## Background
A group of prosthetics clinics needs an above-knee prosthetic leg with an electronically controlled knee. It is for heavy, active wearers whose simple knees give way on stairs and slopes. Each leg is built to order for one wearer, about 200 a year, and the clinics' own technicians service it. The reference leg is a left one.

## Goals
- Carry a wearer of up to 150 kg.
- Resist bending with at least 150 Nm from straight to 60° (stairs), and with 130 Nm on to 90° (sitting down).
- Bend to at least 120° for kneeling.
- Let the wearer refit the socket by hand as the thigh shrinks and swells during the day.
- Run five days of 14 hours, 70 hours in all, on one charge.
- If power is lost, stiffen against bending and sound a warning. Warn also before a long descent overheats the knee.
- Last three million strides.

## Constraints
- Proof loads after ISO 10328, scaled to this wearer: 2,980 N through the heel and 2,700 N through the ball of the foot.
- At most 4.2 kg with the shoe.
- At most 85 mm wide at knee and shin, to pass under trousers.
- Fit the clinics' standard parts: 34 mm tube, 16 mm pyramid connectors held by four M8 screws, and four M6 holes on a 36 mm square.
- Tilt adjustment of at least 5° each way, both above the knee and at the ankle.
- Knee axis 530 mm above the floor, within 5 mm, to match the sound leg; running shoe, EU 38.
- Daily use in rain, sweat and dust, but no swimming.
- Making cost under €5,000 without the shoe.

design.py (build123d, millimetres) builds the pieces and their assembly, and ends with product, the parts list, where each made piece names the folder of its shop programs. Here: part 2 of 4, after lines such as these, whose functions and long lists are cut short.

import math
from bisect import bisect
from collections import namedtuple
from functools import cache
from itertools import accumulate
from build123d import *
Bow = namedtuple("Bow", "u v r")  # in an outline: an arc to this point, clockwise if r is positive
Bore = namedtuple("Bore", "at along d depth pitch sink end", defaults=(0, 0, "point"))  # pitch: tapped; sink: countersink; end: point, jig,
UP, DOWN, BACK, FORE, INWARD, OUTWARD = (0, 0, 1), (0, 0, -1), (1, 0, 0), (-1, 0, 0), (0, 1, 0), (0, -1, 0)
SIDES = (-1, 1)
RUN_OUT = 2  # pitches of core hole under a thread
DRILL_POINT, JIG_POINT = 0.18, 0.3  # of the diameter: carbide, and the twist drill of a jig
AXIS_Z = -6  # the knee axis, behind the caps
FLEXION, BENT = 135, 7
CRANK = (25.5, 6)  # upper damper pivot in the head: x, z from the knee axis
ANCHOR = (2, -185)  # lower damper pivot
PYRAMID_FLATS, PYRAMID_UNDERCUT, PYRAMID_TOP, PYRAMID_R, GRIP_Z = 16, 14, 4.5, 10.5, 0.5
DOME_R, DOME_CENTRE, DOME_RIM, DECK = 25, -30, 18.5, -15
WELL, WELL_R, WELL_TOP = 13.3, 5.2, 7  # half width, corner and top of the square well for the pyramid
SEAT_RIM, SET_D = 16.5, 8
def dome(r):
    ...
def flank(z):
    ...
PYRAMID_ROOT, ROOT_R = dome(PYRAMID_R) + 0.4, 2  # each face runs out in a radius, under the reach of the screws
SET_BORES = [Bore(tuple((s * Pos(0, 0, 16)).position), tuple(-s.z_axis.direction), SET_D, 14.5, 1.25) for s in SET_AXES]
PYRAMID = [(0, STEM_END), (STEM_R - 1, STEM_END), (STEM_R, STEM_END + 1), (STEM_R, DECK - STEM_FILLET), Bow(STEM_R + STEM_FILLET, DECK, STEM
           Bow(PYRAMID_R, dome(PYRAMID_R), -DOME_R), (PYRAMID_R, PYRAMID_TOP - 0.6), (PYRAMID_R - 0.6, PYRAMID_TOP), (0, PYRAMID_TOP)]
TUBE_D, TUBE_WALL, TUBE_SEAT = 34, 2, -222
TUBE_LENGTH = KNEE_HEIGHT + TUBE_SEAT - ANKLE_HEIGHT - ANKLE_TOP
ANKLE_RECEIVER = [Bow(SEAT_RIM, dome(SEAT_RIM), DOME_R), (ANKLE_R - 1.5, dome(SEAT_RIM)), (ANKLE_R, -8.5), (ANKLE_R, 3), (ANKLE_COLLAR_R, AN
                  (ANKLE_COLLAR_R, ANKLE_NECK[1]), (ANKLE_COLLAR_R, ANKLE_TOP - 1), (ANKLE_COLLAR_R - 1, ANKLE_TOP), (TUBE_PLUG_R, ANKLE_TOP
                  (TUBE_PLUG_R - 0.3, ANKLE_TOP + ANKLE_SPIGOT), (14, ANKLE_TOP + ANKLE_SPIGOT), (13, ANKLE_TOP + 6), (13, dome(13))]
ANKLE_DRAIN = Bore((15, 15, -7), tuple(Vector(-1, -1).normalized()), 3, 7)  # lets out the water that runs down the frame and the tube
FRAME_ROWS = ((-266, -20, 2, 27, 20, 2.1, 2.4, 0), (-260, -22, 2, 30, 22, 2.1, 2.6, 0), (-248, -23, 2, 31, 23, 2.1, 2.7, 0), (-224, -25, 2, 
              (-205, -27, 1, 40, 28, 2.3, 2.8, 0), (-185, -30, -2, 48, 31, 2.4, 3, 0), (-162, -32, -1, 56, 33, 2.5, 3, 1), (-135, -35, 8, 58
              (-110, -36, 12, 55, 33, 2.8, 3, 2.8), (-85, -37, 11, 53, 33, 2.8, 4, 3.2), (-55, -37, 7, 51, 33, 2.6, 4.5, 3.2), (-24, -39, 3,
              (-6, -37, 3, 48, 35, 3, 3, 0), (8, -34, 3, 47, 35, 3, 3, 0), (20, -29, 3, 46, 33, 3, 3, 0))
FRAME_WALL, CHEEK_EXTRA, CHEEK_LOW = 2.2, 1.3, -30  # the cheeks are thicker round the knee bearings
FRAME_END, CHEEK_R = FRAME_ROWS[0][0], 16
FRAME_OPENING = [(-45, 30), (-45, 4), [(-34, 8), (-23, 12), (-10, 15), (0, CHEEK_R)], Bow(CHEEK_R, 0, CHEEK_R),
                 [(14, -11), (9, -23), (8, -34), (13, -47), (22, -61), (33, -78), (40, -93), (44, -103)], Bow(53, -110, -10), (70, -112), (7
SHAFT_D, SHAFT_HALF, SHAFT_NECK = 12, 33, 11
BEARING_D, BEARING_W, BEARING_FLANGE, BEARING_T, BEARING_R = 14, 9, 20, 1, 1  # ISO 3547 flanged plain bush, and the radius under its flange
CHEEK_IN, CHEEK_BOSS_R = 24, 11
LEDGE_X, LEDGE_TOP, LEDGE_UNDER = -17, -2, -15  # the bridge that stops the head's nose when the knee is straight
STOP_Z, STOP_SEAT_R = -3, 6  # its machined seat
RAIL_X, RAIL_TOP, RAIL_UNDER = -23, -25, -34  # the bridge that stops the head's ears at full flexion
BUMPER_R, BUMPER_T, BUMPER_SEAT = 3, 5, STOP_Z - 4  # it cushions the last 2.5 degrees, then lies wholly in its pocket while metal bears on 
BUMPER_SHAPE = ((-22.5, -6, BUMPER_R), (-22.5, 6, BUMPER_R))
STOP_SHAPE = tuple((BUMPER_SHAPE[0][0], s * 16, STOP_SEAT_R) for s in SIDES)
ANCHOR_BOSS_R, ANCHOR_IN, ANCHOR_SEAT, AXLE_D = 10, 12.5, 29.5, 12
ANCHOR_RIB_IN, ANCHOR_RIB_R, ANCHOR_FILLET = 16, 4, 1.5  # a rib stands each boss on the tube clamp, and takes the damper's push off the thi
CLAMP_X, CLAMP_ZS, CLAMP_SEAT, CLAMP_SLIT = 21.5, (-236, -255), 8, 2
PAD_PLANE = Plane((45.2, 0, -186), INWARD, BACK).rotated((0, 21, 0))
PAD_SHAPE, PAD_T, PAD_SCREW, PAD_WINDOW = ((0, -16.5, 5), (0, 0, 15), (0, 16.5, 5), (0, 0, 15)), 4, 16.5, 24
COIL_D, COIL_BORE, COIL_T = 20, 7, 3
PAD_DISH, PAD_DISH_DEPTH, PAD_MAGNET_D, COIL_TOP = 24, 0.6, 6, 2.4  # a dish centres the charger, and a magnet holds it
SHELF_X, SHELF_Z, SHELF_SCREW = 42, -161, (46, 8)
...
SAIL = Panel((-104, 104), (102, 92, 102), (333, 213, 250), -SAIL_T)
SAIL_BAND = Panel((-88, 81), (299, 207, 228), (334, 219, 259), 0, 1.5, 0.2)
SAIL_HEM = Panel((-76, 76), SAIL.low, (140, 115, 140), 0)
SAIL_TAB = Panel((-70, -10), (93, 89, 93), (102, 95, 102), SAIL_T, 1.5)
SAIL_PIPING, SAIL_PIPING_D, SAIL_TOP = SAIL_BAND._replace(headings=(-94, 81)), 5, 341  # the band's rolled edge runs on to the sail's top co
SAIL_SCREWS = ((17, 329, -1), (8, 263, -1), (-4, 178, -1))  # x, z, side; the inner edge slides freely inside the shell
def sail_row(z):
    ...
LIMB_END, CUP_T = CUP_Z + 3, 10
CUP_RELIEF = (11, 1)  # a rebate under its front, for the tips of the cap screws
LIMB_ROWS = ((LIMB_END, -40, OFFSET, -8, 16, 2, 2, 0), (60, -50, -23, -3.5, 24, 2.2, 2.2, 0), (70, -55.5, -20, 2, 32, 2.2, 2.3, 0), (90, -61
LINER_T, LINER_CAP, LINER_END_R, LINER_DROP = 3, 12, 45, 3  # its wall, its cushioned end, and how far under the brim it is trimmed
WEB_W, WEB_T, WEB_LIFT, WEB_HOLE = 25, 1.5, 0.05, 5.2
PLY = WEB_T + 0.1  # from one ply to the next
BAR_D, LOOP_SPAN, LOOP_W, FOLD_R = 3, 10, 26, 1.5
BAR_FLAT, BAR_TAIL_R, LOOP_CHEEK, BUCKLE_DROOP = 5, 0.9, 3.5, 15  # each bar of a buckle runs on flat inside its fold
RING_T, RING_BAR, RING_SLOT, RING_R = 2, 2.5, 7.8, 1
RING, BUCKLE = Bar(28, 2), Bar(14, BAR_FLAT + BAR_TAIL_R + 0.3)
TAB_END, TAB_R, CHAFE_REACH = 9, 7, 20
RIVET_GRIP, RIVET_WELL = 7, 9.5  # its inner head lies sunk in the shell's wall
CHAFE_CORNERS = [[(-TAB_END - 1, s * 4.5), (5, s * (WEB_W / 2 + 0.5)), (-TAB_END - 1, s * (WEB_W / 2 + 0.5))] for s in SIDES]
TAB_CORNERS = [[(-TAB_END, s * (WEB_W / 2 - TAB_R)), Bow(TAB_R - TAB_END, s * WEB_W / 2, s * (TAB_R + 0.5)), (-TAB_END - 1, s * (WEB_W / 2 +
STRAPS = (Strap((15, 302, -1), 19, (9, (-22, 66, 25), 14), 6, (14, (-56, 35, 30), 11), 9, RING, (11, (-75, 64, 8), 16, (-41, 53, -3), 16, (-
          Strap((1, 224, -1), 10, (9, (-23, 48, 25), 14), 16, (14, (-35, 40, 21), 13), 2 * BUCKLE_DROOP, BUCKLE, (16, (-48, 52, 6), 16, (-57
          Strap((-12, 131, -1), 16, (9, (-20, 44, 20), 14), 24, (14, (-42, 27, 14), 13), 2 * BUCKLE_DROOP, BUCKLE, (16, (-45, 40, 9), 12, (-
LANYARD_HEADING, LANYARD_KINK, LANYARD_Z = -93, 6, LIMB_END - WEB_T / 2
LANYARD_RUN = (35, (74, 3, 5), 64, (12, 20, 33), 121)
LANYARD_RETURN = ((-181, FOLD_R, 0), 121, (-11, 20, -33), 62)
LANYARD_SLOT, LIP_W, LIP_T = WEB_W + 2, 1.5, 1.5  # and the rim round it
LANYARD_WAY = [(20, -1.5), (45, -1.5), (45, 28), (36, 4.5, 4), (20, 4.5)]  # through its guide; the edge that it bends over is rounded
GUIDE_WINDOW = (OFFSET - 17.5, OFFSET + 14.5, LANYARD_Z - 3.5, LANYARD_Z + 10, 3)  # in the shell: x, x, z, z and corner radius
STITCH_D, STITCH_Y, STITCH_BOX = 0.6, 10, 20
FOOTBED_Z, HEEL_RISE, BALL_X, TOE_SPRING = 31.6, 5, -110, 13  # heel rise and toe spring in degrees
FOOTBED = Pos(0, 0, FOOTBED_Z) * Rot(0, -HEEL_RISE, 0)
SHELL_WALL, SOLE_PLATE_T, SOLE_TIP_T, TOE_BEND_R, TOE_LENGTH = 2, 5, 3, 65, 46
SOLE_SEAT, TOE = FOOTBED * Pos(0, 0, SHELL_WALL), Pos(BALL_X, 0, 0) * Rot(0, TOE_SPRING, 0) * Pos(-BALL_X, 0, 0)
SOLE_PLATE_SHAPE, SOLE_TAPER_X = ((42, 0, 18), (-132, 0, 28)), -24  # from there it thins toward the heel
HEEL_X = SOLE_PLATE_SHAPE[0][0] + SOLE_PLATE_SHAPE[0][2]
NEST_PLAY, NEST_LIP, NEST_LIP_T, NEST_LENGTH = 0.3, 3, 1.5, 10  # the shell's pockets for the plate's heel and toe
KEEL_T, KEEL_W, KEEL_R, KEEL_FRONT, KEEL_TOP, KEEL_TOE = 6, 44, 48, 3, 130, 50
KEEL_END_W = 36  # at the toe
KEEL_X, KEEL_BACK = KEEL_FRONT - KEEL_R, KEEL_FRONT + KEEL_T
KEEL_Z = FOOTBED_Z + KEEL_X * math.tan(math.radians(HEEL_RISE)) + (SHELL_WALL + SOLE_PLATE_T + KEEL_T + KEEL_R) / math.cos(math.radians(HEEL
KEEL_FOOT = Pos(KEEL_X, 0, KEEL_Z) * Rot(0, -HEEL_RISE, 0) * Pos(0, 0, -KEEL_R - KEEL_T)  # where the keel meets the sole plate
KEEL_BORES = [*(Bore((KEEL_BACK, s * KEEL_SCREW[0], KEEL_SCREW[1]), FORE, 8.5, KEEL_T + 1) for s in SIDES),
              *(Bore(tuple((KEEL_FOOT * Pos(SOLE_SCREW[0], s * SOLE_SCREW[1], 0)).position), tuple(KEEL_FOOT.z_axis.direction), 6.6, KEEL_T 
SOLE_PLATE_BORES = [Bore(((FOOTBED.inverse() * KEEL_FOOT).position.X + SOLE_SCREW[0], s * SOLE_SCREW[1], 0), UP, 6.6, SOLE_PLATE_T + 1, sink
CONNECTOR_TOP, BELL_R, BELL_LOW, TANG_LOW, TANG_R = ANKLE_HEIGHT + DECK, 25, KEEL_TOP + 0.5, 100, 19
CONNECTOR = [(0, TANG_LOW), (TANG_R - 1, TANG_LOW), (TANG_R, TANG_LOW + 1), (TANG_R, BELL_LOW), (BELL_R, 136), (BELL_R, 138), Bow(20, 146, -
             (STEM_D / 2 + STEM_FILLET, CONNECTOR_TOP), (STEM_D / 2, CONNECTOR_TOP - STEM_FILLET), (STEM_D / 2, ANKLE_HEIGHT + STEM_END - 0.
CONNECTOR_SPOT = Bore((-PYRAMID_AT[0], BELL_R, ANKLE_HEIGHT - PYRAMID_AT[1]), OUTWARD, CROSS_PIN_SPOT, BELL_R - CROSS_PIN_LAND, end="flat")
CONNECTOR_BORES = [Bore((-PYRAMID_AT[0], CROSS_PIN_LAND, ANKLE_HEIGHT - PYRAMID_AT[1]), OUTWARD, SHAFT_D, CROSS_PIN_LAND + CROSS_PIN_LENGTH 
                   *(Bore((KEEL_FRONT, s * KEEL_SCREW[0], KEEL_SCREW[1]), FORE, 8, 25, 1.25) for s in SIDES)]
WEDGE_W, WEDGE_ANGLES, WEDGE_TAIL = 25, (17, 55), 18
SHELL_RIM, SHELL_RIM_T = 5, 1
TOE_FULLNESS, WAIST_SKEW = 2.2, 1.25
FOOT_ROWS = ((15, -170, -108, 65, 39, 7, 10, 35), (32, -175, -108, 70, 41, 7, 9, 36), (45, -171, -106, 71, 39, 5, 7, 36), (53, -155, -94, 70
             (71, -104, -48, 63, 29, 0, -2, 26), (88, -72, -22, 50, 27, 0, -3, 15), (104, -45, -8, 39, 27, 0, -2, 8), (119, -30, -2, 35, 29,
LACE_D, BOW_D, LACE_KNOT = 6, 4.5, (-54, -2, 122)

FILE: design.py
LACE_BOW = ([(LACE_KNOT, (1, 0, 3)), ((-39, 1, 168), (1, 0, 3)), ((-29, 5, 183), (2, 1, -1)), ((-30, 9, 158), (-1, 0, -2)), (LACE_KNOT, (-2, -1, -3))],  # points and headings: two loops, two ends
            [(LACE_KNOT, (-1, -4, -1)), ((-65, -32, 98), (-1, -1, -2)), ((-77, -35, 86), (-1, 0, 0)), ((-80, -27, 99), (1, 2, 2)), (LACE_KNOT, (3, 2, 1))],
            [(LACE_KNOT, (-2, -3, -1)), ((-72, -30, 102), (-1, -2, -3)), ((-75, -43, 64), (0, -1, -6)), ((-73, -49, 37), (0, -1, -6))],
            [(LACE_KNOT, (2, 1, 3)), ((-40, 14, 140), (3, 3, 1)), ((-22, 33, 132), (1, 1, -2))])
TOE_CAP = [(-190, 22), (-190, 56), [(-160, 55), (-133, 55), (-117, 59), (-106, 66)], [(-117, 66), (-126, 69)], (-126, 104), (-48, 104), (-48, 100.5), (-59, 95), [(-68, 85), (-77, 75)], (-89, 71),
           [(-94, 60), (-103, 47.5), (-114, 39), (-128, 34), (-141, 32)], (-141, 22)]
OVERLAY = [(-140, 22), (-140, 31), [(-128, 33), (-114, 38), (-102, 47), (-93, 60), (-88, 70)], (-77, 74), [(-79, 60), (-83, 44)], [(-52, 50), (-31, 55), (-11, 63)], [(-22, 70), (-35, 79), (-48, 89), (-58, 94)],
           (-49, 99), [(-38, 96), (-25, 87), (-10, 76), (7, 69), (21, 73), (36, 82), (54, 88), (66, 91)], (90, 92), (90, 22)]
ARCH_EDGE = [(-104, 30), (-83, 36), (-55, 40), (-31, 43), (-13, 46), (-2, 42), (10, 36)]
HEEL_EDGES = ([(38, 71), (54, 77), (67, 77)], [(71, 63), (67, 52), (58, 47), (47, 47), (35, 53), (24, 61)])
OVERLAY_WINDOWS = ([(-110, 20), ARCH_EDGE[0], ARCH_EDGE[1:], (16, 20)], HEEL_EDGES, [[(11, 53), (23, 47), (33, 40)], (22, 39), [(12, 45), (2, 55)]],
                   [[(-37, 88), (-22, 77.5), (-5, 65)], [(-23, 75), (-38, 85.5), (-52, 95)]], [[(-94, 51), (-83, 67)], [(-90, 50), (-102, 39)]])  # three panels, and the slits in its ribs
WELT_D, COLLAR_ROLL_D = 2, 5.5  # the piping round the side panels, and on the collar
TOE_SEAM = [(-104, 60), (-115, 54), (-132, 50), (-150, 46), (-166, 48), (-178, 49)]
SIDE_SEAMS = ([(-66, 84), (-60, 88), (-53, 90)], [(-69, 79), (-57, 82), (-44, 83)], [(-71, 74), (-54, 76), (-34, 76)], [(-16, 90), (2, 81), (20, 80), (36, 88)])


# ---- Features that several pieces share

def outline(points, plane=Plane.XY):
    """A closed sketch through corners (u, v), rounded corners (u, v, r), bows, and lists that a smooth curve passes."""
    def end(p):
        return (p[-1] if isinstance(p, list) else p)[:2]

    with BuildSketch(plane) as sketch:
        with BuildLine():
            for before, p in zip([points[-1], *points], points):
                if isinstance(p, list):
                    Spline(end(before), *p)
                elif isinstance(p, Bow):
                    RadiusArc(end(before), end(p), p.r)
                else:
                    Line(end(before), end(p))
        make_face()
        for p in points:
            if type(p) is tuple and len(p) == 3:
                fillet(sketch.vertices().sort_by_distance((*p[:2], 0))[0], p[2])
    return sketch.sketch


def hull(circles, grow=0):
    """The outline of a belt laid anticlockwise round circles (u, v, r)."""
    points = []
    for (u0, v0, r0), (u1, v1, r1) in zip(circles, [*circles[1:], circles[0]]):
        a = math.atan2(v1 - v0, u1 - u0) - math.acos((r0 - r1) / math.hypot(u1 - u0, v1 - v0))
        points.append((a, [(u + (r + grow) * math.cos(a), v + (r + grow) * math.sin(a)) for u, v, r in ((u0, v0, r0), (u1, v1, r1))]))
    belt = []
    for (u, v, r), (came, _), (goes, (leave, reach)) in zip(circles, [points[-1], *points], points):
        wrap, r = (goes - came) % math.tau, r + grow
        if wrap > 3:
            belt.append(Bow(u + r * math.cos(came + wrap / 2), v + r * math.sin(came + wrap / 2), -r))
        belt += [Bow(*leave, -r), reach]
    return belt


def oblong(u0, u1, v0, v1, r=0):
    return [(u, v, r) if r else (u, v) for u, v in ((u0, v0), (u1, v0), (u1, v1), (u0, v1))]


def prism(points, low, high, mode=Mode.ADD, plane=Plane.XY):
    return extrude(outline(points, plane.offset(low)), high - low, dir=plane.z_dir, mode=mode)


def across(points, y0, y1, mode=Mode.ADD):
    """An outline in x and z, drawn across the leg."""
    return prism(points, -y1, -y0, mode, Plane.XZ)


def disc(d, low, high, mode=Mode.ADD, at=(0, 0), plane=Plane.XY):
    with BuildSketch(plane.offset(low)) as sketch:
        with Locations(at):
            Circle(d / 2)
    return extrude(sketch.sketch, high - low, dir=plane.z_dir, mode=mode)


def turned(profile, mode=Mode.ADD):
    return revolve(outline(profile, Plane.XZ), Axis.Z, mode=mode)


def bores(holes):
    for h in holes:
        r, core, floor = h.d / 2, (h.d - h.pitch) / 2, h.depth + RUN_OUT * h.pitch
        mouth = [(h.sink / 2, 0), (r, h.sink / 2 - r)] if h.sink else [(r, 0)]
        run_out = [(core, h.depth), (core, floor)] if h.pitch else []
        section = Plane(h.at, z_dir=h.along)
        section = Plane(h.at, section.x_dir, -section.y_dir)
        tip = floor + 2 * core * {"point": DRILL_POINT, "jig": JIG_POINT}.get(h.end, 0)
        revolve(outline([(0, 0), *mouth, (r, h.depth), *run_out, (0, tip)], section), Axis(h.at, h.along), mode=Mode.SUBTRACT)


def key_socket(flats, top, depth):
    with BuildSketch(Plane.XY.offset(top)) as sketch:
        RegularPolygon(flats / 2, 6, major_radius=False)
    extrude(sketch.sketch, -depth, mode=Mode.SUBTRACT)


def fair(fine, way, steps):
    """A spline at even steps along a chain of points, which leaves one way along x and comes back."""
    run = [0, *accumulate((b - a).length for a, b in zip(fine, fine[1:]))]
    spots = [(bisect(run, s := run[-1] * k / steps) - 1, s) for k in range(1, steps)]
    points = [fine[0], *(fine[i] + (fine[i + 1] - fine[i]) * ((s - run[i]) / (run[i + 1] - run[i])) for i, s in spots), fine[-1]]
    leave = Vector(math.copysign(run[-1] / steps, way), 0, 0)
    return Edge.make_spline(points, [leave, -leave], parameters=list(range(steps + 1)), scale=False)


def half_round(z, mid, end, half, power, swell=0, steps=240):
    """Points on half a superellipse."""
    points = []
    for k in range(steps + 1):
        t = math.pi * k / steps
        out = math.sin(t) ** (2 / power) if 0 < k < steps else 0
        wide = half + swell * (4 * out) ** 2 * math.exp(2 - 8 * out)
        points.append(Vector(mid + (end - mid) * out, wide * math.copysign(abs(math.cos(t)) ** (2 / power), math.cos(t)), z))
    return points


def girth(z, front, mid, back, half, full_front, full_back, swell):
    """One level outline of a sculpted body: two half superellipses that meet at the widest line."""
    return Wire([fair(half_round(z, mid, front, half, full_front), -1, 18), fair(half_round(z, mid, back, half, full_back, swell), 1, 18)])


def footprint(z, front, ball, back, half, waist, narrower, heel):
    """One level outline of a foot: toe, waisted flanks and round heel."""
    side = [(ball + (heel - ball) * t, half - narrower * math.sin(math.pi * t / 2) ** 2 - waist * math.sin(math.pi * t**WAIST_SKEW) ** 2) for t in (k / 60 for k in range(1, 60))]
    rear = [*(Vector(x, y, z) for x, y in ((ball, half), *side)), *half_round(z, heel, back, half - narrower, 2), *(Vector(x, -y, z) for x, y in (*side[::-1], (ball, half)))]
    return Wire([fair(half_round(z, ball, front, half, TOE_FULLNESS), -1, 14), fair(rear, 1, 28)])


def even(rows, count):
    """Rows at even steps, on curves that pass through the given ones without overshoot."""
    steps = [math.hypot(b[0] - a[0], max(abs(b[i] - a[i]) for i in (1, 3, 4))) for a, b in zip(rows, rows[1:])]
    rates = [[(v - u) / h for u, v in zip(a, b)] for a, b, h in zip(rows, rows[1:], steps)]
    slopes = [rates[0], *([2 * p * q / (p + q) if p * q > 0 else 0 for p, q in zip(a, b)] for a, b in zip(rates, rates[1:])), rates[-1]]
    out = []
    for i in range(count):
        s, k = i * sum(steps) / (count - 1), 0
        while k < len(steps) - 1 and s > steps[k]:
            s, k = s - steps[k], k + 1
        t, h = s / steps[k], steps[k]
        out.append([(1 + 2 * t) * (1 - t) ** 2 * a + t * (1 - t) ** 2 * h * p + t * t * (3 - 2 * t) * b + t * t * (t - 1) * h * q for a, b, p, q in zip(rows[k], rows[k + 1], slopes[k], slopes[k + 1])])
    return out


@cache
def skin(rows, wall=0, level=girth):
    """A smooth body through rows; with a wall, the room inside it, which runs past both ends."""
    rows = even(rows, 2 * len(rows) + 2)
    laid = []
    for k, row in enumerate(rows):
        a, b = rows[max(k - 1, 0)], rows[min(k + 1, len(rows) - 1)]
        row = list(row)
        past = ((k == len(rows) - 1) - (k == 0)) * wall / 4
        for i, way in ((1, 1), (3, -1), (4, -1)):
            slope = (b[i] - a[i]) / (b[0] - a[0])
            row[i] += way * wall * math.hypot(1, slope) + past * slope
        row[0] += past
        laid.append(level(*row))
    return Solid.make_loft(laid)


def last(rows, wall=0):
    return skin(rows, wall, footprint)


def strike(body, place):
    """Where the z axis of a place meets a body nearest to that place, with the outward normal there."""
    return min(body.find_intersection_points(Axis(place.position, place.z_axis.direction)), key=lambda hit: (hit[0] - place.position).length)


# ---- Socket

def on_shell(x, z, side):
    point, normal = strike(skin(SOCKET_ROWS), Pos(x, side * 100, z) * Rot(90, 0, 0))
    return Plane(point, normal.cross(Vector(UP)), normal).location


def advance(step, share=1):
    """How a step of a run moves the webbing's middle."""
    if not isinstance(step, tuple):
        return Pos(step * share, 0, 0)
    angle, r, skew = step[0] * share, math.copysign(step[1] + WEB_T / 2, step[0]), step[2]
    return Rot(0, 0, -skew) * Pos(0, r * math.radians(angle) * math.tan(math.radians(skew)), r) * Rot(0, -angle, 0) * Pos(0, 0, -r) * Rot(0, 0, skew)


def along(place, run):
    for step in run:
        place = place * advance(step)
    return place


def fold(bar, plies):
    """The steps round a bar, and down until the webbing lies on so many plies."""
    r, a = FOLD_R + WEB_T / 2, math.radians(bar.close)
    return (180 + bar.close, FOLD_R, 0), (2 * r * math.cos(a) - plies * PLY) / math.sin(a), (-bar.close, FOLD_R, 0)


def fold_length(bar, plies):
    return -along(Location(), fold(bar, plies)).position.X


def turned_back(run, bar, plies, past):
    """From the end of a run round a bar, and back over that run to a length past its start."""
    back = [(-step[0], step[1] + plies * PLY, -step[2]) if isinstance(step, tuple) else step for step in run[::-1]]
    back[0] -= fold_length(bar, plies)
    back[-1] += past
    return *fold(bar, plies), *back


def through_loop(place, kink):
    """The place of the loop in a fold, and that of the webbing which goes on from its other bar."""
    rise, half = Pos(0, 0, FOLD_R + WEB_T / 2), Pos(LOOP_SPAN / 2, 0, 0)
    loop = place * rise * Rot(0, kink / 2, 0) * half
    return loop, loop * half * Rot(0, kink / 2, 0) * rise.inverse()


@cache
def strap_places(k):
    """Tab, loop, strap, front buckle and pull of one cross strap."""
    s = STRAPS[k]
    tab = on_shell(*s.screw) * Rot(0, 0, s.heading) * Pos(0, 0, WEB_LIFT + WEB_T / 2)
    loop, strap = through_loop(along(tab, s.tab), s.kink)
    buckle, rest = through_loop(along(strap, s.band), s.front_kink)
    return tab, loop, strap, buckle, rest


@cache
def lanyard_places():
    start = Pos(OFFSET, 0, LANYARD_Z) * Rot(0, 0, LANYARD_HEADING)
    loop, rest = through_loop(along(start, LANYARD_RUN) * Rot(180, 0, 0), LANYARD_KINK)
    return start, loop, rest * Pos(CHAFE_REACH, 0, 0) * Rot(0, 0, 180)


@cache
def fixings():
    """For each screw: its seat on the shell, how deep under that its nut bears on the sail, and how thick the webbing is that it holds."""
    seats = [*((on_shell(*spot) * Pos(0, 0, WEB_LIFT), 0) for spot in SAIL_SCREWS), *((strap_places(k)[0] * Pos(0, 0, -WEB_T / 2), PLY + WEB_T) for k in range(len(STRAPS)))]
    return [(seat, (strike(cloth(SAIL), seat * Pos(0, 0, -2 * SOCKET_WALL))[0] - seat.position).length - POST_BITE, web) for seat, web in seats]


def rivet_place():
    return lanyard_places()[2] * Pos(0, 0, PLY + WEB_T / 2)


def stitches(place, run, y, face=1):
    """Points and headings of a row of stitching on one face of a run."""
    spots = [place]
    for step in run:
        spots += [place * advance(step, share) for share in ((0.5,) if isinstance(step, tuple) else (0.3, 0.7))]
        place = place * advance(step)
    return [spot * Pos(0, y, face * (WEB_T + STITCH_D) / 2) for spot in (*spots, place)]


def bar_tack(place, face=1):
    return stitches(place * Pos(0, -STITCH_Y, 0) * Rot(0, 0, 90), [2 * STITCH_Y], 0, face)


def box_stitch(place, run, steps, face):
    """The rows round the last steps of a run."""
    start, lap = along(place, run[:-steps]), [*run[-steps:-1], run[-1] - 2]
    return [*(stitches(start, lap, s * STITCH_Y, face) for s in SIDES), bar_tack(start, face), bar_tack(along(start, lap), face)]


def row_through(spots):
    """Places along a row of points with their normals, each heading on to the next."""
    ways = [(b[0] - a[0]).normalized() for a, b in zip(spots, spots[1:])]
    return [Plane(p, came + goes, (came + goes).cross(normal)).location for (p, normal), came, goes in zip(spots, [ways[0], *ways], [*ways, ways[-1]])]


@cache
def limb_model():
    """The plaster model of the wearer's limb, with a dummy for the block at its end: the room in the shell."""
    def fuller(n, r):
        return round(1 / (0.5 - math.log2((r * 2 ** (0.5 - 1 / n) - SOCKET_WALL) / (r - SOCKET_WALL))), 2)

    with BuildPart() as model:
        add(skin(tuple((*row[:5], fuller(row[5], row[4]), fuller(row[6], row[4]), 0) for row in SOCKET_ROWS), SOCKET_WALL))
        split(bisect_by=Plane.XY.offset(SOCKET_Z + SOCKET_FLOOR))
    return model.part


def shell_bores():
    """For the post nuts, the rivet and its sunk head, and the four socket screws."""
    def down(place, d, depth):
        return Bore(tuple(place.position), tuple(-place.z_axis.direction), d, depth)

    return [*(down(seat * Pos(0, 0, 1), POST_HOLE, SOCKET_WALL + 3) for seat, _, _ in fixings()), down(rivet_place(), WEB_HOLE, 2 * RIVET_GRIP),
            down(rivet_place() * Pos(0, 0, -RIVET_GRIP - 4) * Rot(180, 0, 0), RIVET_WELL, 3.8)._replace(end="jig"),
            *(Bore((x + OFFSET, y, SOCKET_Z), UP, 6.6, SOCKET_FLOOR + 1) for x, y in PATTERN)]


def make_socket_shell():
    with BuildPart() as shell:
        add(skin(SOCKET_ROWS))
        split(bisect_by=Plane.XY.offset(SOCKET_Z + SOCKET_FLOOR))
        end = shell.faces().sort_by(Axis.Z)[0]
        loft([Pos(0, 0, -drop) * scale(end, size, about=end.center(), mode=Mode.PRIVATE) for drop, size in SOCKET_EDGE])
        add(limb_model(), mode=Mode.SUBTRACT)
        across(REAR_TRIM, -100, 100, Mode.SUBTRACT)
        prism(BRIM_TRIM, -100, 100, Mode.SUBTRACT, Plane.YZ)
        across(oblong(*GUIDE_WINDOW), -60, 0, Mode.SUBTRACT)
        bores(shell_bores())
    return shell.part


def make_lanyard_guide():
    """A rim that lines the shell's window, so that the lanyard runs over a round edge."""
    slot, (x0, x1, z0, z1, r) = LANYARD_SLOT / 2, GUIDE_WINDOW
    with BuildPart() as sleeve:
        across(oblong(x0 + 0.2, x1 - 0.2, z0 + 0.2, z1 - 0.2, r), -60, -SOCKET_BLOCK / 2 - 6)
    with BuildPart() as guide:
        across(oblong(x0 - LIP_W, x1 + LIP_W, z0 - LIP_W, z1 + LIP_W, r + LIP_W), -60, -20)
        add(skin(SOCKET_ROWS).moved(Pos(0, -0.2, 0)), mode=Mode.SUBTRACT)
        add(sleeve.part)
        add(skin(SOCKET_ROWS).moved(Pos(0, -LIP_T, 0)), mode=Mode.INTERSECT)
        prism(LANYARD_WAY, -slot, slot, Mode.SUBTRACT, Plane(lanyard_places()[0] * Plane.XZ.location))
    return guide.part


def make_distal_cup():
    """It closes the socket's end over the block, and keeps the liner off the lanyard's channel"""
    half, slot = SOCKET_BLOCK / 2, LANYARD_SLOT / 2
    with BuildPart() as cup:
        prism(oblong(OFFSET - half, OFFSET + half, -half, half, SOCKET_BLOCK_R), CUP_Z, CUP_Z + CUP_T)
        add(skin(LIMB_ROWS), mode=Mode.SUBTRACT)
        across(oblong(OFFSET - half, OFFSET - half + CUP_RELIEF[0], CUP_Z, CUP_Z + CUP_RELIEF[1]), -half, half, Mode.SUBTRACT)
        prism(oblong(-slot, SOCKET_BLOCK, -slot, slot, 1), -CUP_T, CUP_T, Mode.SUBTRACT, Plane(lanyard_places()[0]))
    return cup.part


def edge_height(heights, heading):
    (outer, back, inner), a = heights, math.radians(heading)
    return back + (1 - math.cos(a)) * ((outer + inner) / 2 - back + (inner - outer) / 2 * math.sin(a))


def cloth_reach(panel, heading, z):
    """How far a panel reaches toward a heading. It grows evenly with the height, so that the panel can be cut flat."""
    (front, mid, back, half), cos, sin = sail_row(z), math.cos(math.radians(heading)), math.sin(math.radians(heading))
    return mid * cos + math.hypot(((back if cos > 0 else front) - mid) * cos, half * sin) + panel.flare * cos**2 * (z - edge_height(panel.low, heading))


def on_cloth(panel, heading, share, out=0):
    """A point on the inside of a panel, or further out, at a share of its height; and the normal there."""
    def point(z):
        aside = (cloth_reach(panel, heading + 0.5, z) - cloth_reach(panel, heading - 0.5, z)) / math.radians(1)
        return Vector(cloth_reach(panel, heading, z), aside, z).rotate(Axis.Z, heading)

    low, high = (point(edge_height(edge, heading)) for edge in (panel.low, panel.high))
    normal = Vector(INWARD).rotate(Axis.Z, heading).cross(high - low).normalized()
    return low + (high - low) * share + normal * (panel.lift + out), normal


def headings(panel, step):
    first, final = panel.headings
    count = math.ceil((final - first) / step)
    return [first + (final - first) * k / count for k in range(count + 1)]


def cloth_row(panel, share, out):
    """Points and headings of a cord or a row of stitching along a panel."""
    return row_through([on_cloth(panel, a, share, out) for a in headings(panel, 14)])


@cache
def cloth(panel):
    corners = ((0, 0), (1, 0), (1, panel.thick), (0, panel.thick))
    with BuildPart() as piece:
        loft([Face(Wire.make_polygon([on_cloth(panel, heading, share, out)[0] for share, out in corners])) for heading in headings(panel, 6)])
        split(bisect_by=Plane.XY.offset(SAIL_TOP), keep=Keep.BOTTOM)
    return piece.part


def make_sail():
    with BuildPart() as sail:
        add(cloth(SAIL))
        for seat, depth, _ in fixings():
            disc(POST_HOLE, -depth - 4, 0, Mode.SUBTRACT, plane=Plane(seat))
    return sail.part


def make_sail_band():
    return cloth(SAIL_BAND)


def make_sail_hem():
    return cloth(SAIL_HEM)


def make_sail_tab():
    """The wearer draws the sail down by it."""
    return cloth(SAIL_TAB)


def webbing(behind, ahead, hole, *trims):
    """A strip whose two runs leave the origin along -x and +x."""
    def cut(place, skew):
        wide = WEB_W / 2 / math.cos(math.radians(skew))
        return outline(oblong(-wide, wide, -WEB_T / 2, WEB_T / 2), Plane(place * Rot(0, 0, -skew) * Plane.YZ.location))

    place = along(Rot(0, 0, 180), behind) * Rot(0, 0, 180)
    run = [*behind[::-1], *ahead]
    skews = [0, *(step[2] if isinstance(step, tuple) else 0 for step in run), 0]
    with BuildPart() as strip:
        for k, step in enumerate(run):
            if not isinstance(step, tuple):
                lean0, lean1 = (WEB_W / 2 * math.tan(math.radians(s)) for s in (skews[k], skews[k + 2]))
                prism([(-lean0, -WEB_W / 2), (step - lean1, -WEB_W / 2), (step + lean1, WEB_W / 2), (lean0, WEB_W / 2)], -WEB_T / 2, WEB_T / 2, plane=Plane(place))
            elif step[2]:
                loft([cut(place * advance(step, i / 6), step[2]) for i in range(7)])
            else:
                centre = place * Pos(0, 0, math.copysign(step[1] + WEB_T / 2, step[0]))
                revolve(cut(place, 0), Axis(centre.position, centre.y_axis.direction * -step[0]), abs(step[0]))
            place = place * advance(step)
        if hole:
            disc(hole, -WEB_T, 2 * PLY, Mode.SUBTRACT)
        for corner in trims:
            prism(corner, -WEB_T, 2 * PLY, Mode.SUBTRACT)
    return strip.part


LEVELS = list(zip(("top", "middle", "low"), STRAPS))
WEBBING = {**{f"{level}_tab": ((TAB_END,), s.tab + turned_back(s.tab, RING, 1, TAB_END), WEB_HOLE, *TAB_CORNERS) for level, s in LEVELS},
           **{f"{level}_strap": (turned_back(s.band[::-1], RING, 1, -s.front.tail), s.band + turned_back(s.band, s.front, 2, -fold_length(RING, 1)), 0) for level, s in LEVELS},
           **{f"{level}_pull": (turned_back(s.pull[2::-1], s.front, 1, 0), s.pull, 0) for level, s in LEVELS},
           "chafe": ((TAB_END,), (CHAFE_REACH, *turned_back((CHAFE_REACH,), RING, 1, TAB_END)), WEB_HOLE, *CHAFE_CORNERS), "lanyard": ((12,), LANYARD_RUN + LANYARD_RETURN, 6.2)}


def make_top_tab():
    return webbing(*WEBBING["top_tab"])


def make_middle_tab():
    return webbing(*WEBBING["middle_tab"])


def make_low_tab():
    return webbing(*WEBBING["low_tab"])


def make_top_strap():
    return webbing(*WEBBING["top_strap"])


def make_middle_strap():
    return webbing(*WEBBING["middle_strap"])


def make_low_strap():
    return webbing(*WEBBING["low_strap"])


def make_top_pull():
    return webbing(*WEBBING["top_pull"])


def make_middle_pull():
    return webbing(*WEBBING["middle_pull"])


def make_low_pull():
    return webbing(*WEBBING["low_pull"])


def make_chafe():
    return webbing(*WEBBING["chafe"])


def make_lanyard():
    return webbing(*WEBBING["lanyard"])


def make_front_buckle():
    """Two flat bars between cheeks, which droop to follow the socket, and a thumb bridge over the two folds."""
    droop = math.radians(BUCKLE_DROOP)
    x, z = LOOP_SPAN / 2 + BAR_FLAT * math.cos(droop), BAR_TAIL_R - BAR_D / 2 - BAR_FLAT * math.sin(droop)
    with BuildPart() as buckle:
        across([(-7.5, -0.5), (7.5, -0.5), (7, 5, 2), (-7, 5, 2)], -LOOP_W / 2 - LOOP_CHEEK, LOOP_W / 2 + LOOP_CHEEK)
        across(oblong(-10, 10, -1, FOLD_R + WEB_T), -LOOP_W / 2, LOOP_W / 2, Mode.SUBTRACT)
        for s in SIDES:
            across(hull([(s * LOOP_SPAN / 2, 0, BAR_D / 2), (s * x, z, BAR_TAIL_R)]), -LOOP_W / 2 - 1, LOOP_W / 2 + 1)
            across(hull([(-x, z, 1.2), (x, z, 1.2), (4, 1.2, 2), (-4, 1.2, 2)]), *sorted((s * LOOP_W / 2, s * (LOOP_W / 2 + LOOP_CHEEK))))
    return buckle.part


def make_strap_loop():
    with BuildPart() as loop:
        for grow, mode in ((RING_BAR, Mode.ADD), (0, Mode.SUBTRACT)):
            x, y = RING_SLOT / 2 + grow, WEB_W / 2 + 1 + grow
            prism(oblong(-x, x, -y, y, RING_R + grow), 0, RING_T, mode)
    return loop.part


def make_front_ring():
    return make_strap_loop()


def make_liner():
    """Stock silicone liner with an M6 end cap, as it is stretched on the limb and trimmed to the brim"""
    with BuildPart() as room:
        with Locations((OFFSET, 0, LIMB_END + LINER_CAP + LINER_END_R)):
            Sphere(LINER_END_R)
        disc(400, LIMB_END + LINER_END_R, 360)
        add(skin(LIMB_ROWS[1:], LINER_T), mode=Mode.INTERSECT)
    with BuildPart() as liner:
        add(skin(LIMB_ROWS, 0.1))
        add(room.part, mode=Mode.SUBTRACT)
        prism(BRIM_TRIM, -100, 150, Mode.SUBTRACT, Plane(Pos(0, 0, -LINER_DROP) * Plane.YZ.location))
        brim = [on_cloth(SAIL_BAND, heading, 1)[0] for heading in range(0, SAIL_BAND.headings[0], -20)]
        across([*((x - LINER_T + 1, z - LINER_DROP) for x, z in (*((p.X, p.Z) for p in brim), *REAR_TRIM[2][3::-1], REAR_TRIM[1])), (-80, 380), (150, 380)], -100, 100, Mode.SUBTRACT)
        disc(6, LIMB_END - 1, LIMB_END + 9, Mode.SUBTRACT, (OFFSET, 0))
    return liner.part


# ---- Adapters

def make_socket_block():
    """It fills the shell's end and is bonded to the wall all round, so that the thin floor isn't bent"""
    end = limb_model().faces().sort_by(Axis.Z)[0].moved(Pos(-OFFSET, 0, -SOCKET_Z - SOCKET_FLOOR))
    with BuildPart() as block:
        with BuildSketch():
            add(end)
            offset(amount=-SOCKET_BLOCK_PLAY)
        extrude(amount=SOCKET_BLOCK_T, dir=UP)
        bores(SOCKET_BLOCK_BORES)
    return block.part

def make_offset_plate():
    with BuildPart() as plate:
        prism([*((OFFSET_BACK, s * PLATE_W / 2, OFFSET_BACK_R) for s in SIDES), *((OFFSET - PLATE_W / 2, -s * PLATE_W / 2, PLATE_R) for s in SIDES)], 0, OFFSET_PLATE_T)
        across(oblong(OFFSET - PLATE_W, OFFSET_STEP_X, 0, OFFSET_STEP), -PLATE_W, PLATE_W, Mode.SUBTRACT)
        bores(OFFSET_PLATE_BORES)
    return plate.part


def hole_plate_outline():
    return oblong(-PLATE_W / 2, PLATE_BACK, -PLATE_W / 2, PLATE_W / 2, PLATE_R)


def hole_plate_foot(grow=0):
    return oblong(*(s * (HOLE_PLATE_FOOT / 2 + grow) for s in SIDES * 2), HOLE_PLATE_FOOT_R + grow)


def make_four_hole_plate():
    with BuildPart() as plate:
        prism(hole_plate_foot(HOLE_PLATE_T - 1), 0, HOLE_PLATE_T)
        chamfer(plate.edges().group_by(Axis.Z)[0], HOLE_PLATE_T - 1)
        prism(hole_plate_outline(), 0, HOLE_PLATE_T, Mode.INTERSECT)
        turned([*SPIGOT[:-3], (SPIGOT_BORE / 2, 0)])
        disc(SPIGOT_BORE, 0, HOLE_PLATE_T, Mode.SUBTRACT)
        bores([*HOLE_PLATE_BORES, SPANNER_HOLE])
    return plate.part


def lathe_piece(profile, holes=()):
    with BuildPart() as piece:
        turned(profile)
        bores(holes)
    return piece.part


def well():
    return oblong(-WELL, WELL, -WELL, WELL, WELL_R)


def receiver_casting():
    low, tip = dome(SEAT_RIM), PINCH_X - PINCH_R + 0.5
    with BuildPart() as casting:
        turned([(0, low), (DOME_RIM, low), (SWIVEL_R, SWIVEL_WAIST), (SWIVEL_R, PINCH_LOW), (0, PINCH_LOW)])
        prism(hull(PINCH_SHAPE), PINCH_LOW, SWIVEL_TOP)  # the saw cut takes out the corner under the ear
        across([(tip, PINCH_LOW, PINCH_NOSE_R), (-SWIVEL_R - 4, PINCH_LOW), (-SWIVEL_R - 4, low), (30, low), (30, SWIVEL_TOP), (tip, SWIVEL_TOP, PINCH_NOSE_R)], -30, 30, Mode.INTERSECT)
        prism(well(), low, SWIVEL_TOP, Mode.SUBTRACT)
    return casting.part


def make_rotating_receiver():
    with BuildPart() as receiver:
        add(receiver_casting())
        turned([(0, dome(SEAT_RIM)), (SEAT_RIM, dome(SEAT_RIM)), Bow(0, dome(0), -DOME_R)], Mode.SUBTRACT)
        bores([SWIVEL_BORE, *PINCH_BORES, *SET_BORES])
        prism(oblong(-40, 0, -PINCH_SLIT / 2, PINCH_SLIT / 2), PINCH_LOW - 0.5, SWIVEL_TOP, Mode.SUBTRACT)
        prism(oblong(-40, PINCH_CUT, -30, 30), PINCH_LOW - 1, PINCH_LOW, Mode.SUBTRACT)
    return receiver.part


def make_pyramid():
    with BuildPart() as pyramid:
        turned(PYRAMID)
        for turn in (0, 90, 180, 270):
            prism([(flank(PYRAMID_ROOT), PYRAMID_ROOT, ROOT_R), (20, PYRAMID_ROOT), (20, PYRAMID_TOP), (flank(PYRAMID_TOP), PYRAMID_TOP)], -20, 20, Mode.SUBTRACT, Plane.XZ.rotated((0, 0, turn)))
        bores([*PYRAMID_BORES, PYRAMID_DOWEL])
    return pyramid.part


def make_ankle_receiver():
    with BuildPart() as receiver:
        turned(ANKLE_RECEIVER)
        prism(well(), dome(SEAT_RIM), WELL_TOP, Mode.SUBTRACT)
        bores([*SET_BORES, ANKLE_DRAIN])
    return receiver.part


def ring(outside, inside, length):
    with BuildPart() as piece:
        disc(outside, 0, length)
        disc(inside, 0, length, Mode.SUBTRACT)
    return piece.part


def make_pylon():
    return ring(TUBE_D, TUBE_D - 2 * TUBE_WALL, TUBE_LENGTH)


# ---- Knee

@cache
def frame_outside():
    with BuildPart() as body:
        add(skin(FRAME_ROWS))
        across(FRAME_OPENING, -50, 50, Mode.SUBTRACT)
    return body.part


def frame_room(stock=0):
    """The hollow of the frame, round its bosses, bridges and shelf; stock is left on the faces that are machined."""
    with BuildPart() as room:
        add(skin(tuple((*row[:4], row[4] - CHEEK_EXTRA * (row[0] > CHEEK_LOW), *row[5:]) for row in FRAME_ROWS), FRAME_WALL))
        split(bisect_by=Plane.XY.offset(TUBE_SEAT + 3))
        for s in SIDES:
            disc(2 * ANCHOR_BOSS_R, *sorted((s * ANCHOR_IN, s * 40)), Mode.SUBTRACT, ANCHOR, Plane.XZ)
            prism(hull([(ANCHOR[0], s * y, ANCHOR_RIB_R) for y in (ANCHOR_RIB_IN + ANCHOR_RIB_R, 40)]), TUBE_SEAT, ANCHOR[1], Mode.SUBTRACT)
        roots = room.edges().filter_by_position(Axis.X, ANCHOR[0] - ANCHOR_BOSS_R, ANCHOR[0] + ANCHOR_BOSS_R).filter_by_position(Axis.Z, TUBE_SEAT, ANCHOR[1] + ANCHOR_BOSS_R)
        fillet([edge for edge in roots if abs(edge.center().Y) > ANCHOR_IN + 1], ANCHOR_FILLET)
        across(oblong(-45, LEDGE_X, LEDGE_UNDER, LEDGE_TOP), -40, 40, Mode.SUBTRACT)
        across(oblong(-45, RAIL_X, RAIL_UNDER, RAIL_TOP), -40, 40, Mode.SUBTRACT)
        for s in SIDES:
            across(oblong(-45, LEDGE_X, RAIL_UNDER, LEDGE_UNDER), *sorted((s * (HALL_AT[0] - HALL_SIZE[0] / 2), s * 40)), Mode.SUBTRACT)
            disc(2 * CHEEK_BOSS_R, *sorted((s * (CHEEK_IN - stock), s * 40)), Mode.SUBTRACT, (0, AXIS_Z), Plane.XZ)
        prism(hull(PAD_SHAPE, 3), -5, 5, Mode.SUBTRACT, PAD_PLANE)
        prism(oblong(SHELF_X, 70, -13, 13, 3), SHELF_Z - 10, SHELF_Z, Mode.SUBTRACT)
        disc(TUBE_D - 4, FRAME_END - 10, TUBE_SEAT + 5)
        prism(hull([(JACK_X, 0, JACK_LUG_R), (-30, 0, JACK_LUG_R)]), TUBE_SEAT - stock, TUBE_SEAT + JACK_LUG_T, Mode.SUBTRACT)
        disc(PAD_WINDOW, -6, 1, plane=PAD_PLANE)
        prism(hull(PAD_SHAPE, 0.3), 0, 8, plane=PAD_PLANE)
    return room.part


def make_frame():
    with BuildPart() as frame:
        add(frame_outside())
        add(frame_room(), mode=Mode.SUBTRACT)
        bores([TUBE_BORE, JACK_BORE, KNEE_BORE, *KNEE_CHAMFERS, *ANCHOR_BORES, *CLAMP_BORES, *FRAME_TAPS])
        prism(hull(STOP_SHAPE), STOP_Z, CHEEK_R, Mode.SUBTRACT)
        prism(hull(BUMPER_SHAPE, 1), BUMPER_SEAT, STOP_Z, Mode.SUBTRACT)
        across(hull([(*SLIT_SAW, SLIT_SAW_R), (SLIT_SAW[0], FRAME_END - 10, SLIT_SAW_R)]), -CLAMP_SLIT / 2, CLAMP_SLIT / 2, Mode.SUBTRACT)
    return frame.part


def make_outer_cap():
    with BuildPart() as cap:
        across(hull(CAP_SHAPE), -40, -25)
        disc(2 * CAP_CROWN, -20, 20, Mode.INTERSECT, (2, CAP_CROWN - CAP_OUT))
        fillet(cap.faces().sort_by(Axis.Y)[0].edges(), 1)
        add(skin(FRAME_ROWS).moved(Pos(0, -0.1, 0)), mode=Mode.SUBTRACT)
        disc(BEARING_D - 0.2, SHAFT_HALF + 0.3, CAP_OUT - 1.5, at=(0, AXIS_Z), plane=Plane.XZ)
    return cap.part


def make_inner_cap():
    with BuildPart() as cap:
        add(make_outer_cap())
        mirror(about=Plane.XZ, mode=Mode.REPLACE)
    return cap.part


def make_knee_cover():
    with BuildPart() as cover:
        across(FRAME_OPENING, -40, 40)
        prism(COVER_PLUG, LEDGE_TOP, COVER_ROWS[-1][0] + 1)
        add(skin(COVER_ROWS), mode=Mode.INTERSECT)
        across(oblong(COVER_BACK, 30, 0, 25), -40, 40, Mode.SUBTRACT)
        prism(COVER_PLUG, LEDGE_TOP - COVER_SEAM, COVER_ROWS[0][0])
        disc(2 * NOSE_R + 2, -HEAD_HALF - 1, HEAD_HALF + 1, Mode.SUBTRACT, (0, AXIS_Z), Plane.XZ)
        disc(2 * SWIVEL_R + 8, AXIS_Z + HEAD_TOP - 1, 25, Mode.SUBTRACT, (1, 0))
    return cover.part


def make_knee_head():
    def rim(r, z, way):
        return way * math.sqrt(r**2 - z**2), z

    chin = CRANK[1] - EAR_R
    with BuildPart() as head:
        with BuildSketch(Plane.XZ) as side:
            add(outline([rim(NOSE_R, HEAD_TOP, -1), Bow(*rim(NOSE_R, NOSE_Z, -1), -NOSE_R), (-HEAD_R, NOSE_Z, 2.7), (-HEAD_R, 0), Bow(0, -HEAD_R, -HEAD_R), Bow(*rim(HEAD_R, chin, 1), -HEAD_R), (CRANK[0], chin), (18, HEAD_TOP)]))
            add(outline(hull([(18, HEAD_TOP - 8, 8), (*CRANK, EAR_R)])))
            fillet(side.vertices().sort_by_distance((*rim(HEAD_R, chin, 1), 0))[0], 4)
        extrude(amount=HEAD_HALF, both=True)
        split(bisect_by=Plane(Rot(0, -FLEXION, 0) * Plane.YZ.offset(RAIL_X).location))  # the flats that stop it at full flexion
        disc(HUB_D - 0.05, -HUB_HALF, HUB_HALF, plane=Plane.XZ)
        chamfer([head.edges().sort_by(Axis.Y)[k] for k in (0, -1)], HUB_CHAMFER)
        for s in SIDES:
            across(oblong(EAR_STEP, 50, -30, 30), *sorted((s * EAR_HALF, s * 30)), Mode.SUBTRACT)
        across(oblong(FORK_X, 50, -30, 30), -FORK_W / 2, FORK_W / 2, Mode.SUBTRACT)
        bores(HEAD_BORES)
    return head.part


def make_knee_shaft():
    return lathe_piece(KNEE_SHAFT)


def make_bumper():
    with BuildPart() as bumper:
        prism(hull(BUMPER_SHAPE), 0, BUMPER_T)
    return bumper.part


def make_damper_pin():
    return lathe_piece(DAMPER_PIN, DAMPER_PIN_BORES)


def make_base_bush():
    return lathe_piece(BASE_BUSH)


def keyed_piece(profile, holes):
    with BuildPart() as piece:
        turned(profile)
        bores(holes)
        key_socket(PIVOT_KEY, holes[0].at[2], PIVOT_KEY_DEPTH)
    return piece.part


def make_pivot_axle():
    return keyed_piece(PIVOT_AXLE, AXLE_BORES)


def make_axle_screw():
    return keyed_piece(AXLE_SCREW, AXLE_BORES[:1])


def make_charging_pad():
    with BuildPart() as pad:
        prism(hull(PAD_SHAPE), 0, PAD_T)
        fillet(pad.faces().sort_by(Axis.Z)[-1].edges(), 1.2)
        disc(PAD_WINDOW - 0.6, -1.5, 0)
        disc(COIL_D + 0.3, -1.5, COIL_TOP, Mode.SUBTRACT)
        disc(PAD_DISH, PAD_T - PAD_DISH_DEPTH, PAD_T, Mode.SUBTRACT)
        bores(Bore((0, s * PAD_SCREW, PAD_T), DOWN, 2.9, PAD_T + 1, sink=5.6) for s in SIDES)
    return pad.part


# ---- Damper

def make_cylinder():
    """Barrel, reservoir and valve block in one."""
    with BuildPart() as cylinder:
        disc(2 * BARREL_R, BARREL_LOW, BLOCK_LOW)
        prism(hull(CHEST_SHAPE), BLOCK_LOW, CHEST_TOP)
        prism(hull(BLOCK_SHAPE), CHEST_TOP, BLOCK_TOP)
        prism(hull(RIB_SHAPE), BLOCK_TOP, RIB_TOP)
        disc(2 * COLLAR_R, RIB_TOP, BARREL_TOP)
        bores(BARREL_BORES + END_BORES + CYLINDER_BORES + DEEP_PASSAGES + MOTOR_PLATE_TAPS)
        for mouth, root in LEAD_CONES:
            turned([(0, mouth[1]), mouth, root, (0, root[1])], Mode.SUBTRACT)
        disc(POCKET_D, POCKET_Z, POCKET_Z + POCKET_W, Mode.SUBTRACT, POCKET_AT)
    return cylinder.part


def make_cylinder_cap():
    return lathe_piece(GLAND, GLAND_BORES)


def make_piston():
    return lathe_piece(PISTON, PISTON_BORES)


def make_push_rod():
    with BuildPart() as rod:
        turned(PUSH_ROD)
        bores([ROD_KEY_BORE, *ROD_BORES])
        key_socket(PIVOT_KEY, ROD_KEY_DEPTH - ROD_STUD, ROD_KEY_DEPTH)
    return rod.part


def make_rod_eye():
    with BuildPart() as eye:
        across(hull([(0, 0, EYE_R), (0, -EYE_DROP - 1, EYE_SHANK / 2)]), -BUSH_W / 2, BUSH_W / 2)
        split(bisect_by=Plane.XY.offset(-EYE_DROP))
        turned([*EYE_STUD, (0, -EYE_DROP)])
        bores(EYE_BORES)
    return eye.part


def make_reservoir_piston():
    return lathe_piece(RESERVOIR)


def make_extension_spring():
    return ring(SPRING_D, SPRING_D - 2 * SPRING_WIRE, SPRING_FITTED)


def make_damper_base():
    with BuildPart() as base:
        turned(BASE)
        for s in SIDES:
            across(oblong(-20, 20, -20, BASE_FLAT_TOP), *sorted((s * BUSH_W, s * 20)), Mode.SUBTRACT)
        bores(BASE_BORES)
    return base.part


def make_lock_ring():
    return lathe_piece(oblong(BASE_THREAD / 2, LOCK_D / 2, 0, LOCK_T), LOCK_BORES)


def make_valve_rotor():
    with BuildPart() as rotor:
        turned(ROTOR)
        bores(ROTOR_BORES)
        with BuildSketch(Plane.XY.offset(METER_Z)):
            for turn in (0, 180):
                SlotArc(METER_PATH, METER_SAW, rotation=turn)
        extrude(amount=METER_W, dir=UP, mode=Mode.SUBTRACT)
        prism(oblong(-ROTOR_SLOT / 2, ROTOR_SLOT / 2, -VALVE_D, VALVE_D), ROTOR_LOW, ROTOR_LOW + ROTOR_SLOT, Mode.SUBTRACT)
    return rotor.part


def make_valve_dog():
    with BuildPart() as dog:
        disc(DOG_D, 0, DOG_T + TONGUE_H)
        for s in SIDES:
            prism(oblong(*sorted((s * TONGUE_W / 2, s * DOG_D)), -DOG_D, DOG_D), DOG_T, DOG_T + TONGUE_H, Mode.SUBTRACT)
        bores(DOG_BORES)
    return dog.part


def make_valve_gland():
    return lathe_piece(VALVE_GLAND, [SHAFT_SEAL_SEAT])


def make_motor_plate():
    half = MOTOR_ROOM[1] + MOTOR_COVER_WALL
    with BuildPart() as plate:
        prism(oblong(BARREL_R + 0.3, CHEST_BACK, -half, half, 2), 0, MOTOR_PLATE_T)
        bores(MOTOR_PLATE_BORES)
    return plate.part


def make_motor_cover():
    """A cup over both motors, sealed to their plate with silicone; their leads are potted in its slot"""
    with BuildPart() as cover:
        for wall, mode in ((MOTOR_COVER_WALL, Mode.ADD), (0, Mode.SUBTRACT)):
            x, y = (half + wall for half in MOTOR_ROOM)
            prism(oblong(-x, x, -y, y, 0.5 + wall), -MOTOR_COVER_DEPTH - wall, 0, mode)
        prism(hull([(0, s * (VALVE_Y + 1), NOTCH_W / 2) for s in SIDES]), -MOTOR_COVER_DEPTH - MOTOR_COVER_WALL, 0, Mode.SUBTRACT)
    return cover.part

def make_valve_cover():
    with BuildPart() as cover:
        prism(hull([BLOCK_SHAPE[0], *((x + 1.5, y, r) for x, y, r in BLOCK_SHAPE[1:])], 1.5), BLOCK_LOW, BARREL_TOP)
        across(VALVE_COVER_SIDE, -20, 20, Mode.INTERSECT)
        prism([(-18, CHEST_TOP), (18, CHEST_TOP), *((s * 18, VALVE_COVER_SIDE[-1][1] + 1, 12) for s in (1, -1))], 0, CHEST_BACK, Mode.INTERSECT, Plane.YZ)
        prism(hull([(x - 0.2, y, r) for x, y, r in BLOCK_SHAPE], 0.2), BLOCK_LOW, BLOCK_TOP + 0.2, Mode.SUBTRACT)
        prism(hull(RIB_SHAPE, 0.2), BLOCK_LOW, RIB_TOP, Mode.SUBTRACT)
        bores([Bore((BLOCK_BACK + 2.5, *COVER_SCREW), FORE, 2.9, 3, sink=5.6)])
    return cover.part


# ---- Electronics

def case_block(case, grow, low, high, mode=Mode.ADD, back=None):
    """The plan of a case's room, grown all round or by another amount toward the frame, between two heights."""
    x, near = case.wide / 2 + grow, CASE_IN + CASE_WALL
    ys = sorted(case.side * y for y in (near - grow, near + case.deep + (grow if back is None else back)))
    return prism(oblong(CASE_X - x, CASE_X + x, *ys, grow if back is None else 0), low, high, mode)


def sealed_case(case):
    """It stands on the boss of the lower pivot and is screwed to the frame's shelf; above the rim only its back goes on, so that the plugs lie open"""
    s = case.side
    with BuildPart() as body:
        across(oblong(ANCHOR[0] - 9, ANCHOR[0] + 9, ANCHOR[1] + 6.5, CASE_FLOOR), *sorted((s * CASE_IN, s * (CASE_IN + CASE_FOOT))))
        disc(2 * ANCHOR_BOSS_R + 0.4, -40, 40, Mode.SUBTRACT, ANCHOR, Plane.XZ)
        case_block(case, CASE_WALL, CASE_FLOOR - CASE_WALL, case.roof + CASE_WALL)
        prism([(x, s * y) for x, y in CASE_ARM], SHELF_Z, SHELF_Z + 10)
        prism(oblong(SHELF_X, SHELF_SCREW[0] + 3.5, *sorted((s * 0.1, s * 13))), SHELF_Z, SHELF_Z + CASE_FOOT)
        case_block(case, 0, CASE_FLOOR, case.roof, Mode.SUBTRACT)
        case_block(case, CASE_WALL, case.rim, 0, Mode.SUBTRACT, back=0)
        case_block(case, CASE_WALL / 2 + 0.05, case.rim - CASE_LAP - 0.2, 0, Mode.SUBTRACT, back=0)
        bores([Bore((SHELF_SCREW[0], s * SHELF_SCREW[1], SHELF_Z), UP, 3.5, CASE_FOOT + 1)])
    return body.part


def case_lid(case):
    """Bedded in silicone along its lap, which also fills the notches round the leads"""
    with BuildPart() as lid:
        case_block(case, CASE_WALL, case.rim, case.roof + CASE_WALL)
        case_block(case, CASE_WALL, case.rim, 0, Mode.INTERSECT, back=0)
        case_block(case, CASE_WALL / 2 - 0.05, case.rim - CASE_LAP, case.rim, back=0)
        case_block(case, 0, CASE_FLOOR, case.roof, Mode.SUBTRACT)
        for u in case.notches:
            prism(hull([(CASE_X + u, case.side * y, NOTCH_W / 2) for y in (NOTCH_Y, 30)]), case.roof, 0, Mode.SUBTRACT)
    return lid.part


def make_board_case():
    with BuildPart() as case:
        add(sealed_case(BOARD_CASE))
        for s in SIDES:  # guides and feet for the board's edges
            xs = sorted(CASE_X + s * (BOARD_CASE.wide / 2 - inset) for inset in (0, 1.2))
            prism(oblong(*xs, CASE_IN + CASE_WALL, BOARD_BACK - BOARD_T - 0.2), CASE_FLOOR, BOARD_CASE.rim - 2 * CASE_LAP)
            prism(oblong(*xs, CASE_IN + CASE_WALL, BOARD_BACK + 1), CASE_FLOOR, BOARD_LOW)
        across(oblong(TIE_X - 1, TIE_X + 4.5, TIE_Z - 4.5, TIE_Z + 4.5, 1), TIE_Y - 2, TIE_Y)
        across(oblong(TIE_X, TIE_X + 2, TIE_Z - 2, TIE_Z + 2), TIE_Y - 2, TIE_Y, Mode.SUBTRACT)
        bores([VENT])
    return case.part


def make_board_lid():
    return case_lid(BOARD_CASE)


def make_cell_case():
    return sealed_case(CELL_CASE)


def make_cell_lid():
    return case_lid(CELL_CASE)


def bare_board(size, thick, holes):
    with BuildPart() as board:
        prism(oblong(-size[0] / 2, size[0] / 2, -size[1] / 2, size[1] / 2, 1), 0, thick)
        for at in holes:
            disc(BOARD_HOLE_D, 0, thick, Mode.SUBTRACT, at)
    return board.part


def make_main_board():
    return bare_board(BOARD_SIZE, BOARD_T, [])


def make_angle_board():
    return bare_board(HALL_SIZE, HALL_T, [(0, v) for v in HALL_HOLES])


# ---- Foot

def make_foot_connector():
    with BuildPart() as connector:
        turned(CONNECTOR)
        across(oblong(KEEL_FRONT, 30, TANG_LOW, BELL_LOW), -30, 30, Mode.SUBTRACT)
        bores([CONNECTOR_SPOT, *CONNECTOR_BORES])
    return connector.part


def make_keel():
    """J-shaped leaf; on the forefoot it narrows toward its end, clear of its holes"""
    def toe(x, z):
        p = (KEEL_FOOT * Pos(x, 0, z)).position
        return p.X, p.Z

    with BuildPart() as keel:
        across([(KEEL_BACK, KEEL_TOP), (KEEL_BACK, KEEL_Z), Bow(*toe(0, 0), KEEL_R + KEEL_T), toe(-KEEL_TOE, 0), toe(-KEEL_TOE, KEEL_T),
                toe(0, KEEL_T), Bow(KEEL_FRONT, KEEL_Z, -KEEL_R), (KEEL_FRONT, KEEL_TOP)], -KEEL_W / 2, KEEL_W / 2)
        for s in SIDES:
            prism([(-KEEL_TOE, s * KEEL_END_W / 2), (0, s * KEEL_W / 2), (-KEEL_TOE, s * KEEL_W / 2)], -1, KEEL_T + 1, Mode.SUBTRACT, Plane(KEEL_FOOT))
        bores(KEEL_BORES)
    return keel.part


def make_sole_plate():
    """Heel and toe leaf, which thins toward both ends"""
    tip = [(TOE * Pos(BALL_X - TOE_LENGTH, 0, z)).position for z in (0, SOLE_TIP_T)]
    with BuildPart() as plate:
        across([(HEEL_X + 1, 0), (BALL_X, 0, TOE_BEND_R + SOLE_PLATE_T), *((p.X, p.Z) for p in tip), (BALL_X, SOLE_PLATE_T, TOE_BEND_R), (SOLE_TAPER_X, SOLE_PLATE_T), (HEEL_X + 1, SOLE_TIP_T)], -40, 40)
        prism(hull(SOLE_PLATE_SHAPE), 0, 30, Mode.INTERSECT)
        bores(SOLE_PLATE_BORES)
    return plate.part


def make_heel_wedge():
    r = KEEL_R + KEEL_T
    (x0, z0), (x1, z1) = ((r * math.sin(math.radians(a)), r - r * math.cos(math.radians(a))) for a in WEDGE_ANGLES)
    tail = x1 + WEDGE_TAIL
    drop = (tail - x0) * (SOLE_PLATE_T - SOLE_TIP_T) / (HEEL_X + 1 - SOLE_TAPER_X)
    with BuildPart() as wedge:
        prism([(x0, 0), (tail, -drop), (tail, 5), (x1, z1), Bow(x0, z0, r)], 0, WEDGE_W)
    return wedge.part


def over_footbed(lift=0):
    """The side outline of all that lies above the shoe's footbed."""
    rise = 100 * math.tan(math.radians(TOE_SPRING))
    line = [(FOOTBED * Pos(x, 0, z + lift)).position for x, z in ((BALL_X - 100, rise), (BALL_X, 0), (100, 0))]
    return [*((p.X, p.Z) for p in line), (100, 150), (-210, 150)]


def on_footbed(rows, wall=0, lift=0):
    with BuildPart() as body:
        add(last(rows, wall))
        across(over_footbed(lift), -70, 70, Mode.INTERSECT)
    return body.part


def nest(place, end, way):
    """The shell's floor, raised round one end of the sole plate, with a lip over its tip."""
    plane = Plane(place)
    with BuildPart() as slot:
        prism(oblong(*sorted((end - way * 60, end + way * NEST_PLAY)), -40, 40), -2, SOLE_TIP_T + NEST_PLAY, plane=plane)
        prism(oblong(*sorted((end - way * 60, end - way * NEST_LIP)), -40, 40), 0, 20, plane=plane)
        prism(hull(SOLE_PLATE_SHAPE, NEST_PLAY), -2, 20, Mode.INTERSECT, plane)
    with BuildPart() as pocket:
        prism(oblong(*sorted((end - way * NEST_LENGTH, end + way * 30)), -50, 50), -1, SOLE_TIP_T + NEST_PLAY + NEST_LIP_T, plane=plane)
        add(slot.part, mode=Mode.SUBTRACT)
    return pocket.part


def foot_outside():
    top = FOOT_ROWS[-1][0]
    with BuildPart() as body:
        add(last(FOOT_ROWS, -SHELL_RIM_T))
        disc(150, top - SHELL_RIM, top - 1, Mode.INTERSECT)
        add(on_footbed(FOOT_ROWS))
    return body.part


def foot_room():
    with BuildPart() as room:
        add(on_footbed(FOOT_ROWS, SHELL_WALL, SHELL_WALL))
        add(nest(SOLE_SEAT, HEEL_X, 1), mode=Mode.SUBTRACT)
        add(nest(SOLE_SEAT * TOE, BALL_X - TOE_LENGTH, -1), mode=Mode.SUBTRACT)
    return room.part


def make_foot_shell():
    with BuildPart() as shell:
        add(foot_outside())
        add(foot_room(), mode=Mode.SUBTRACT)
    return shell.part
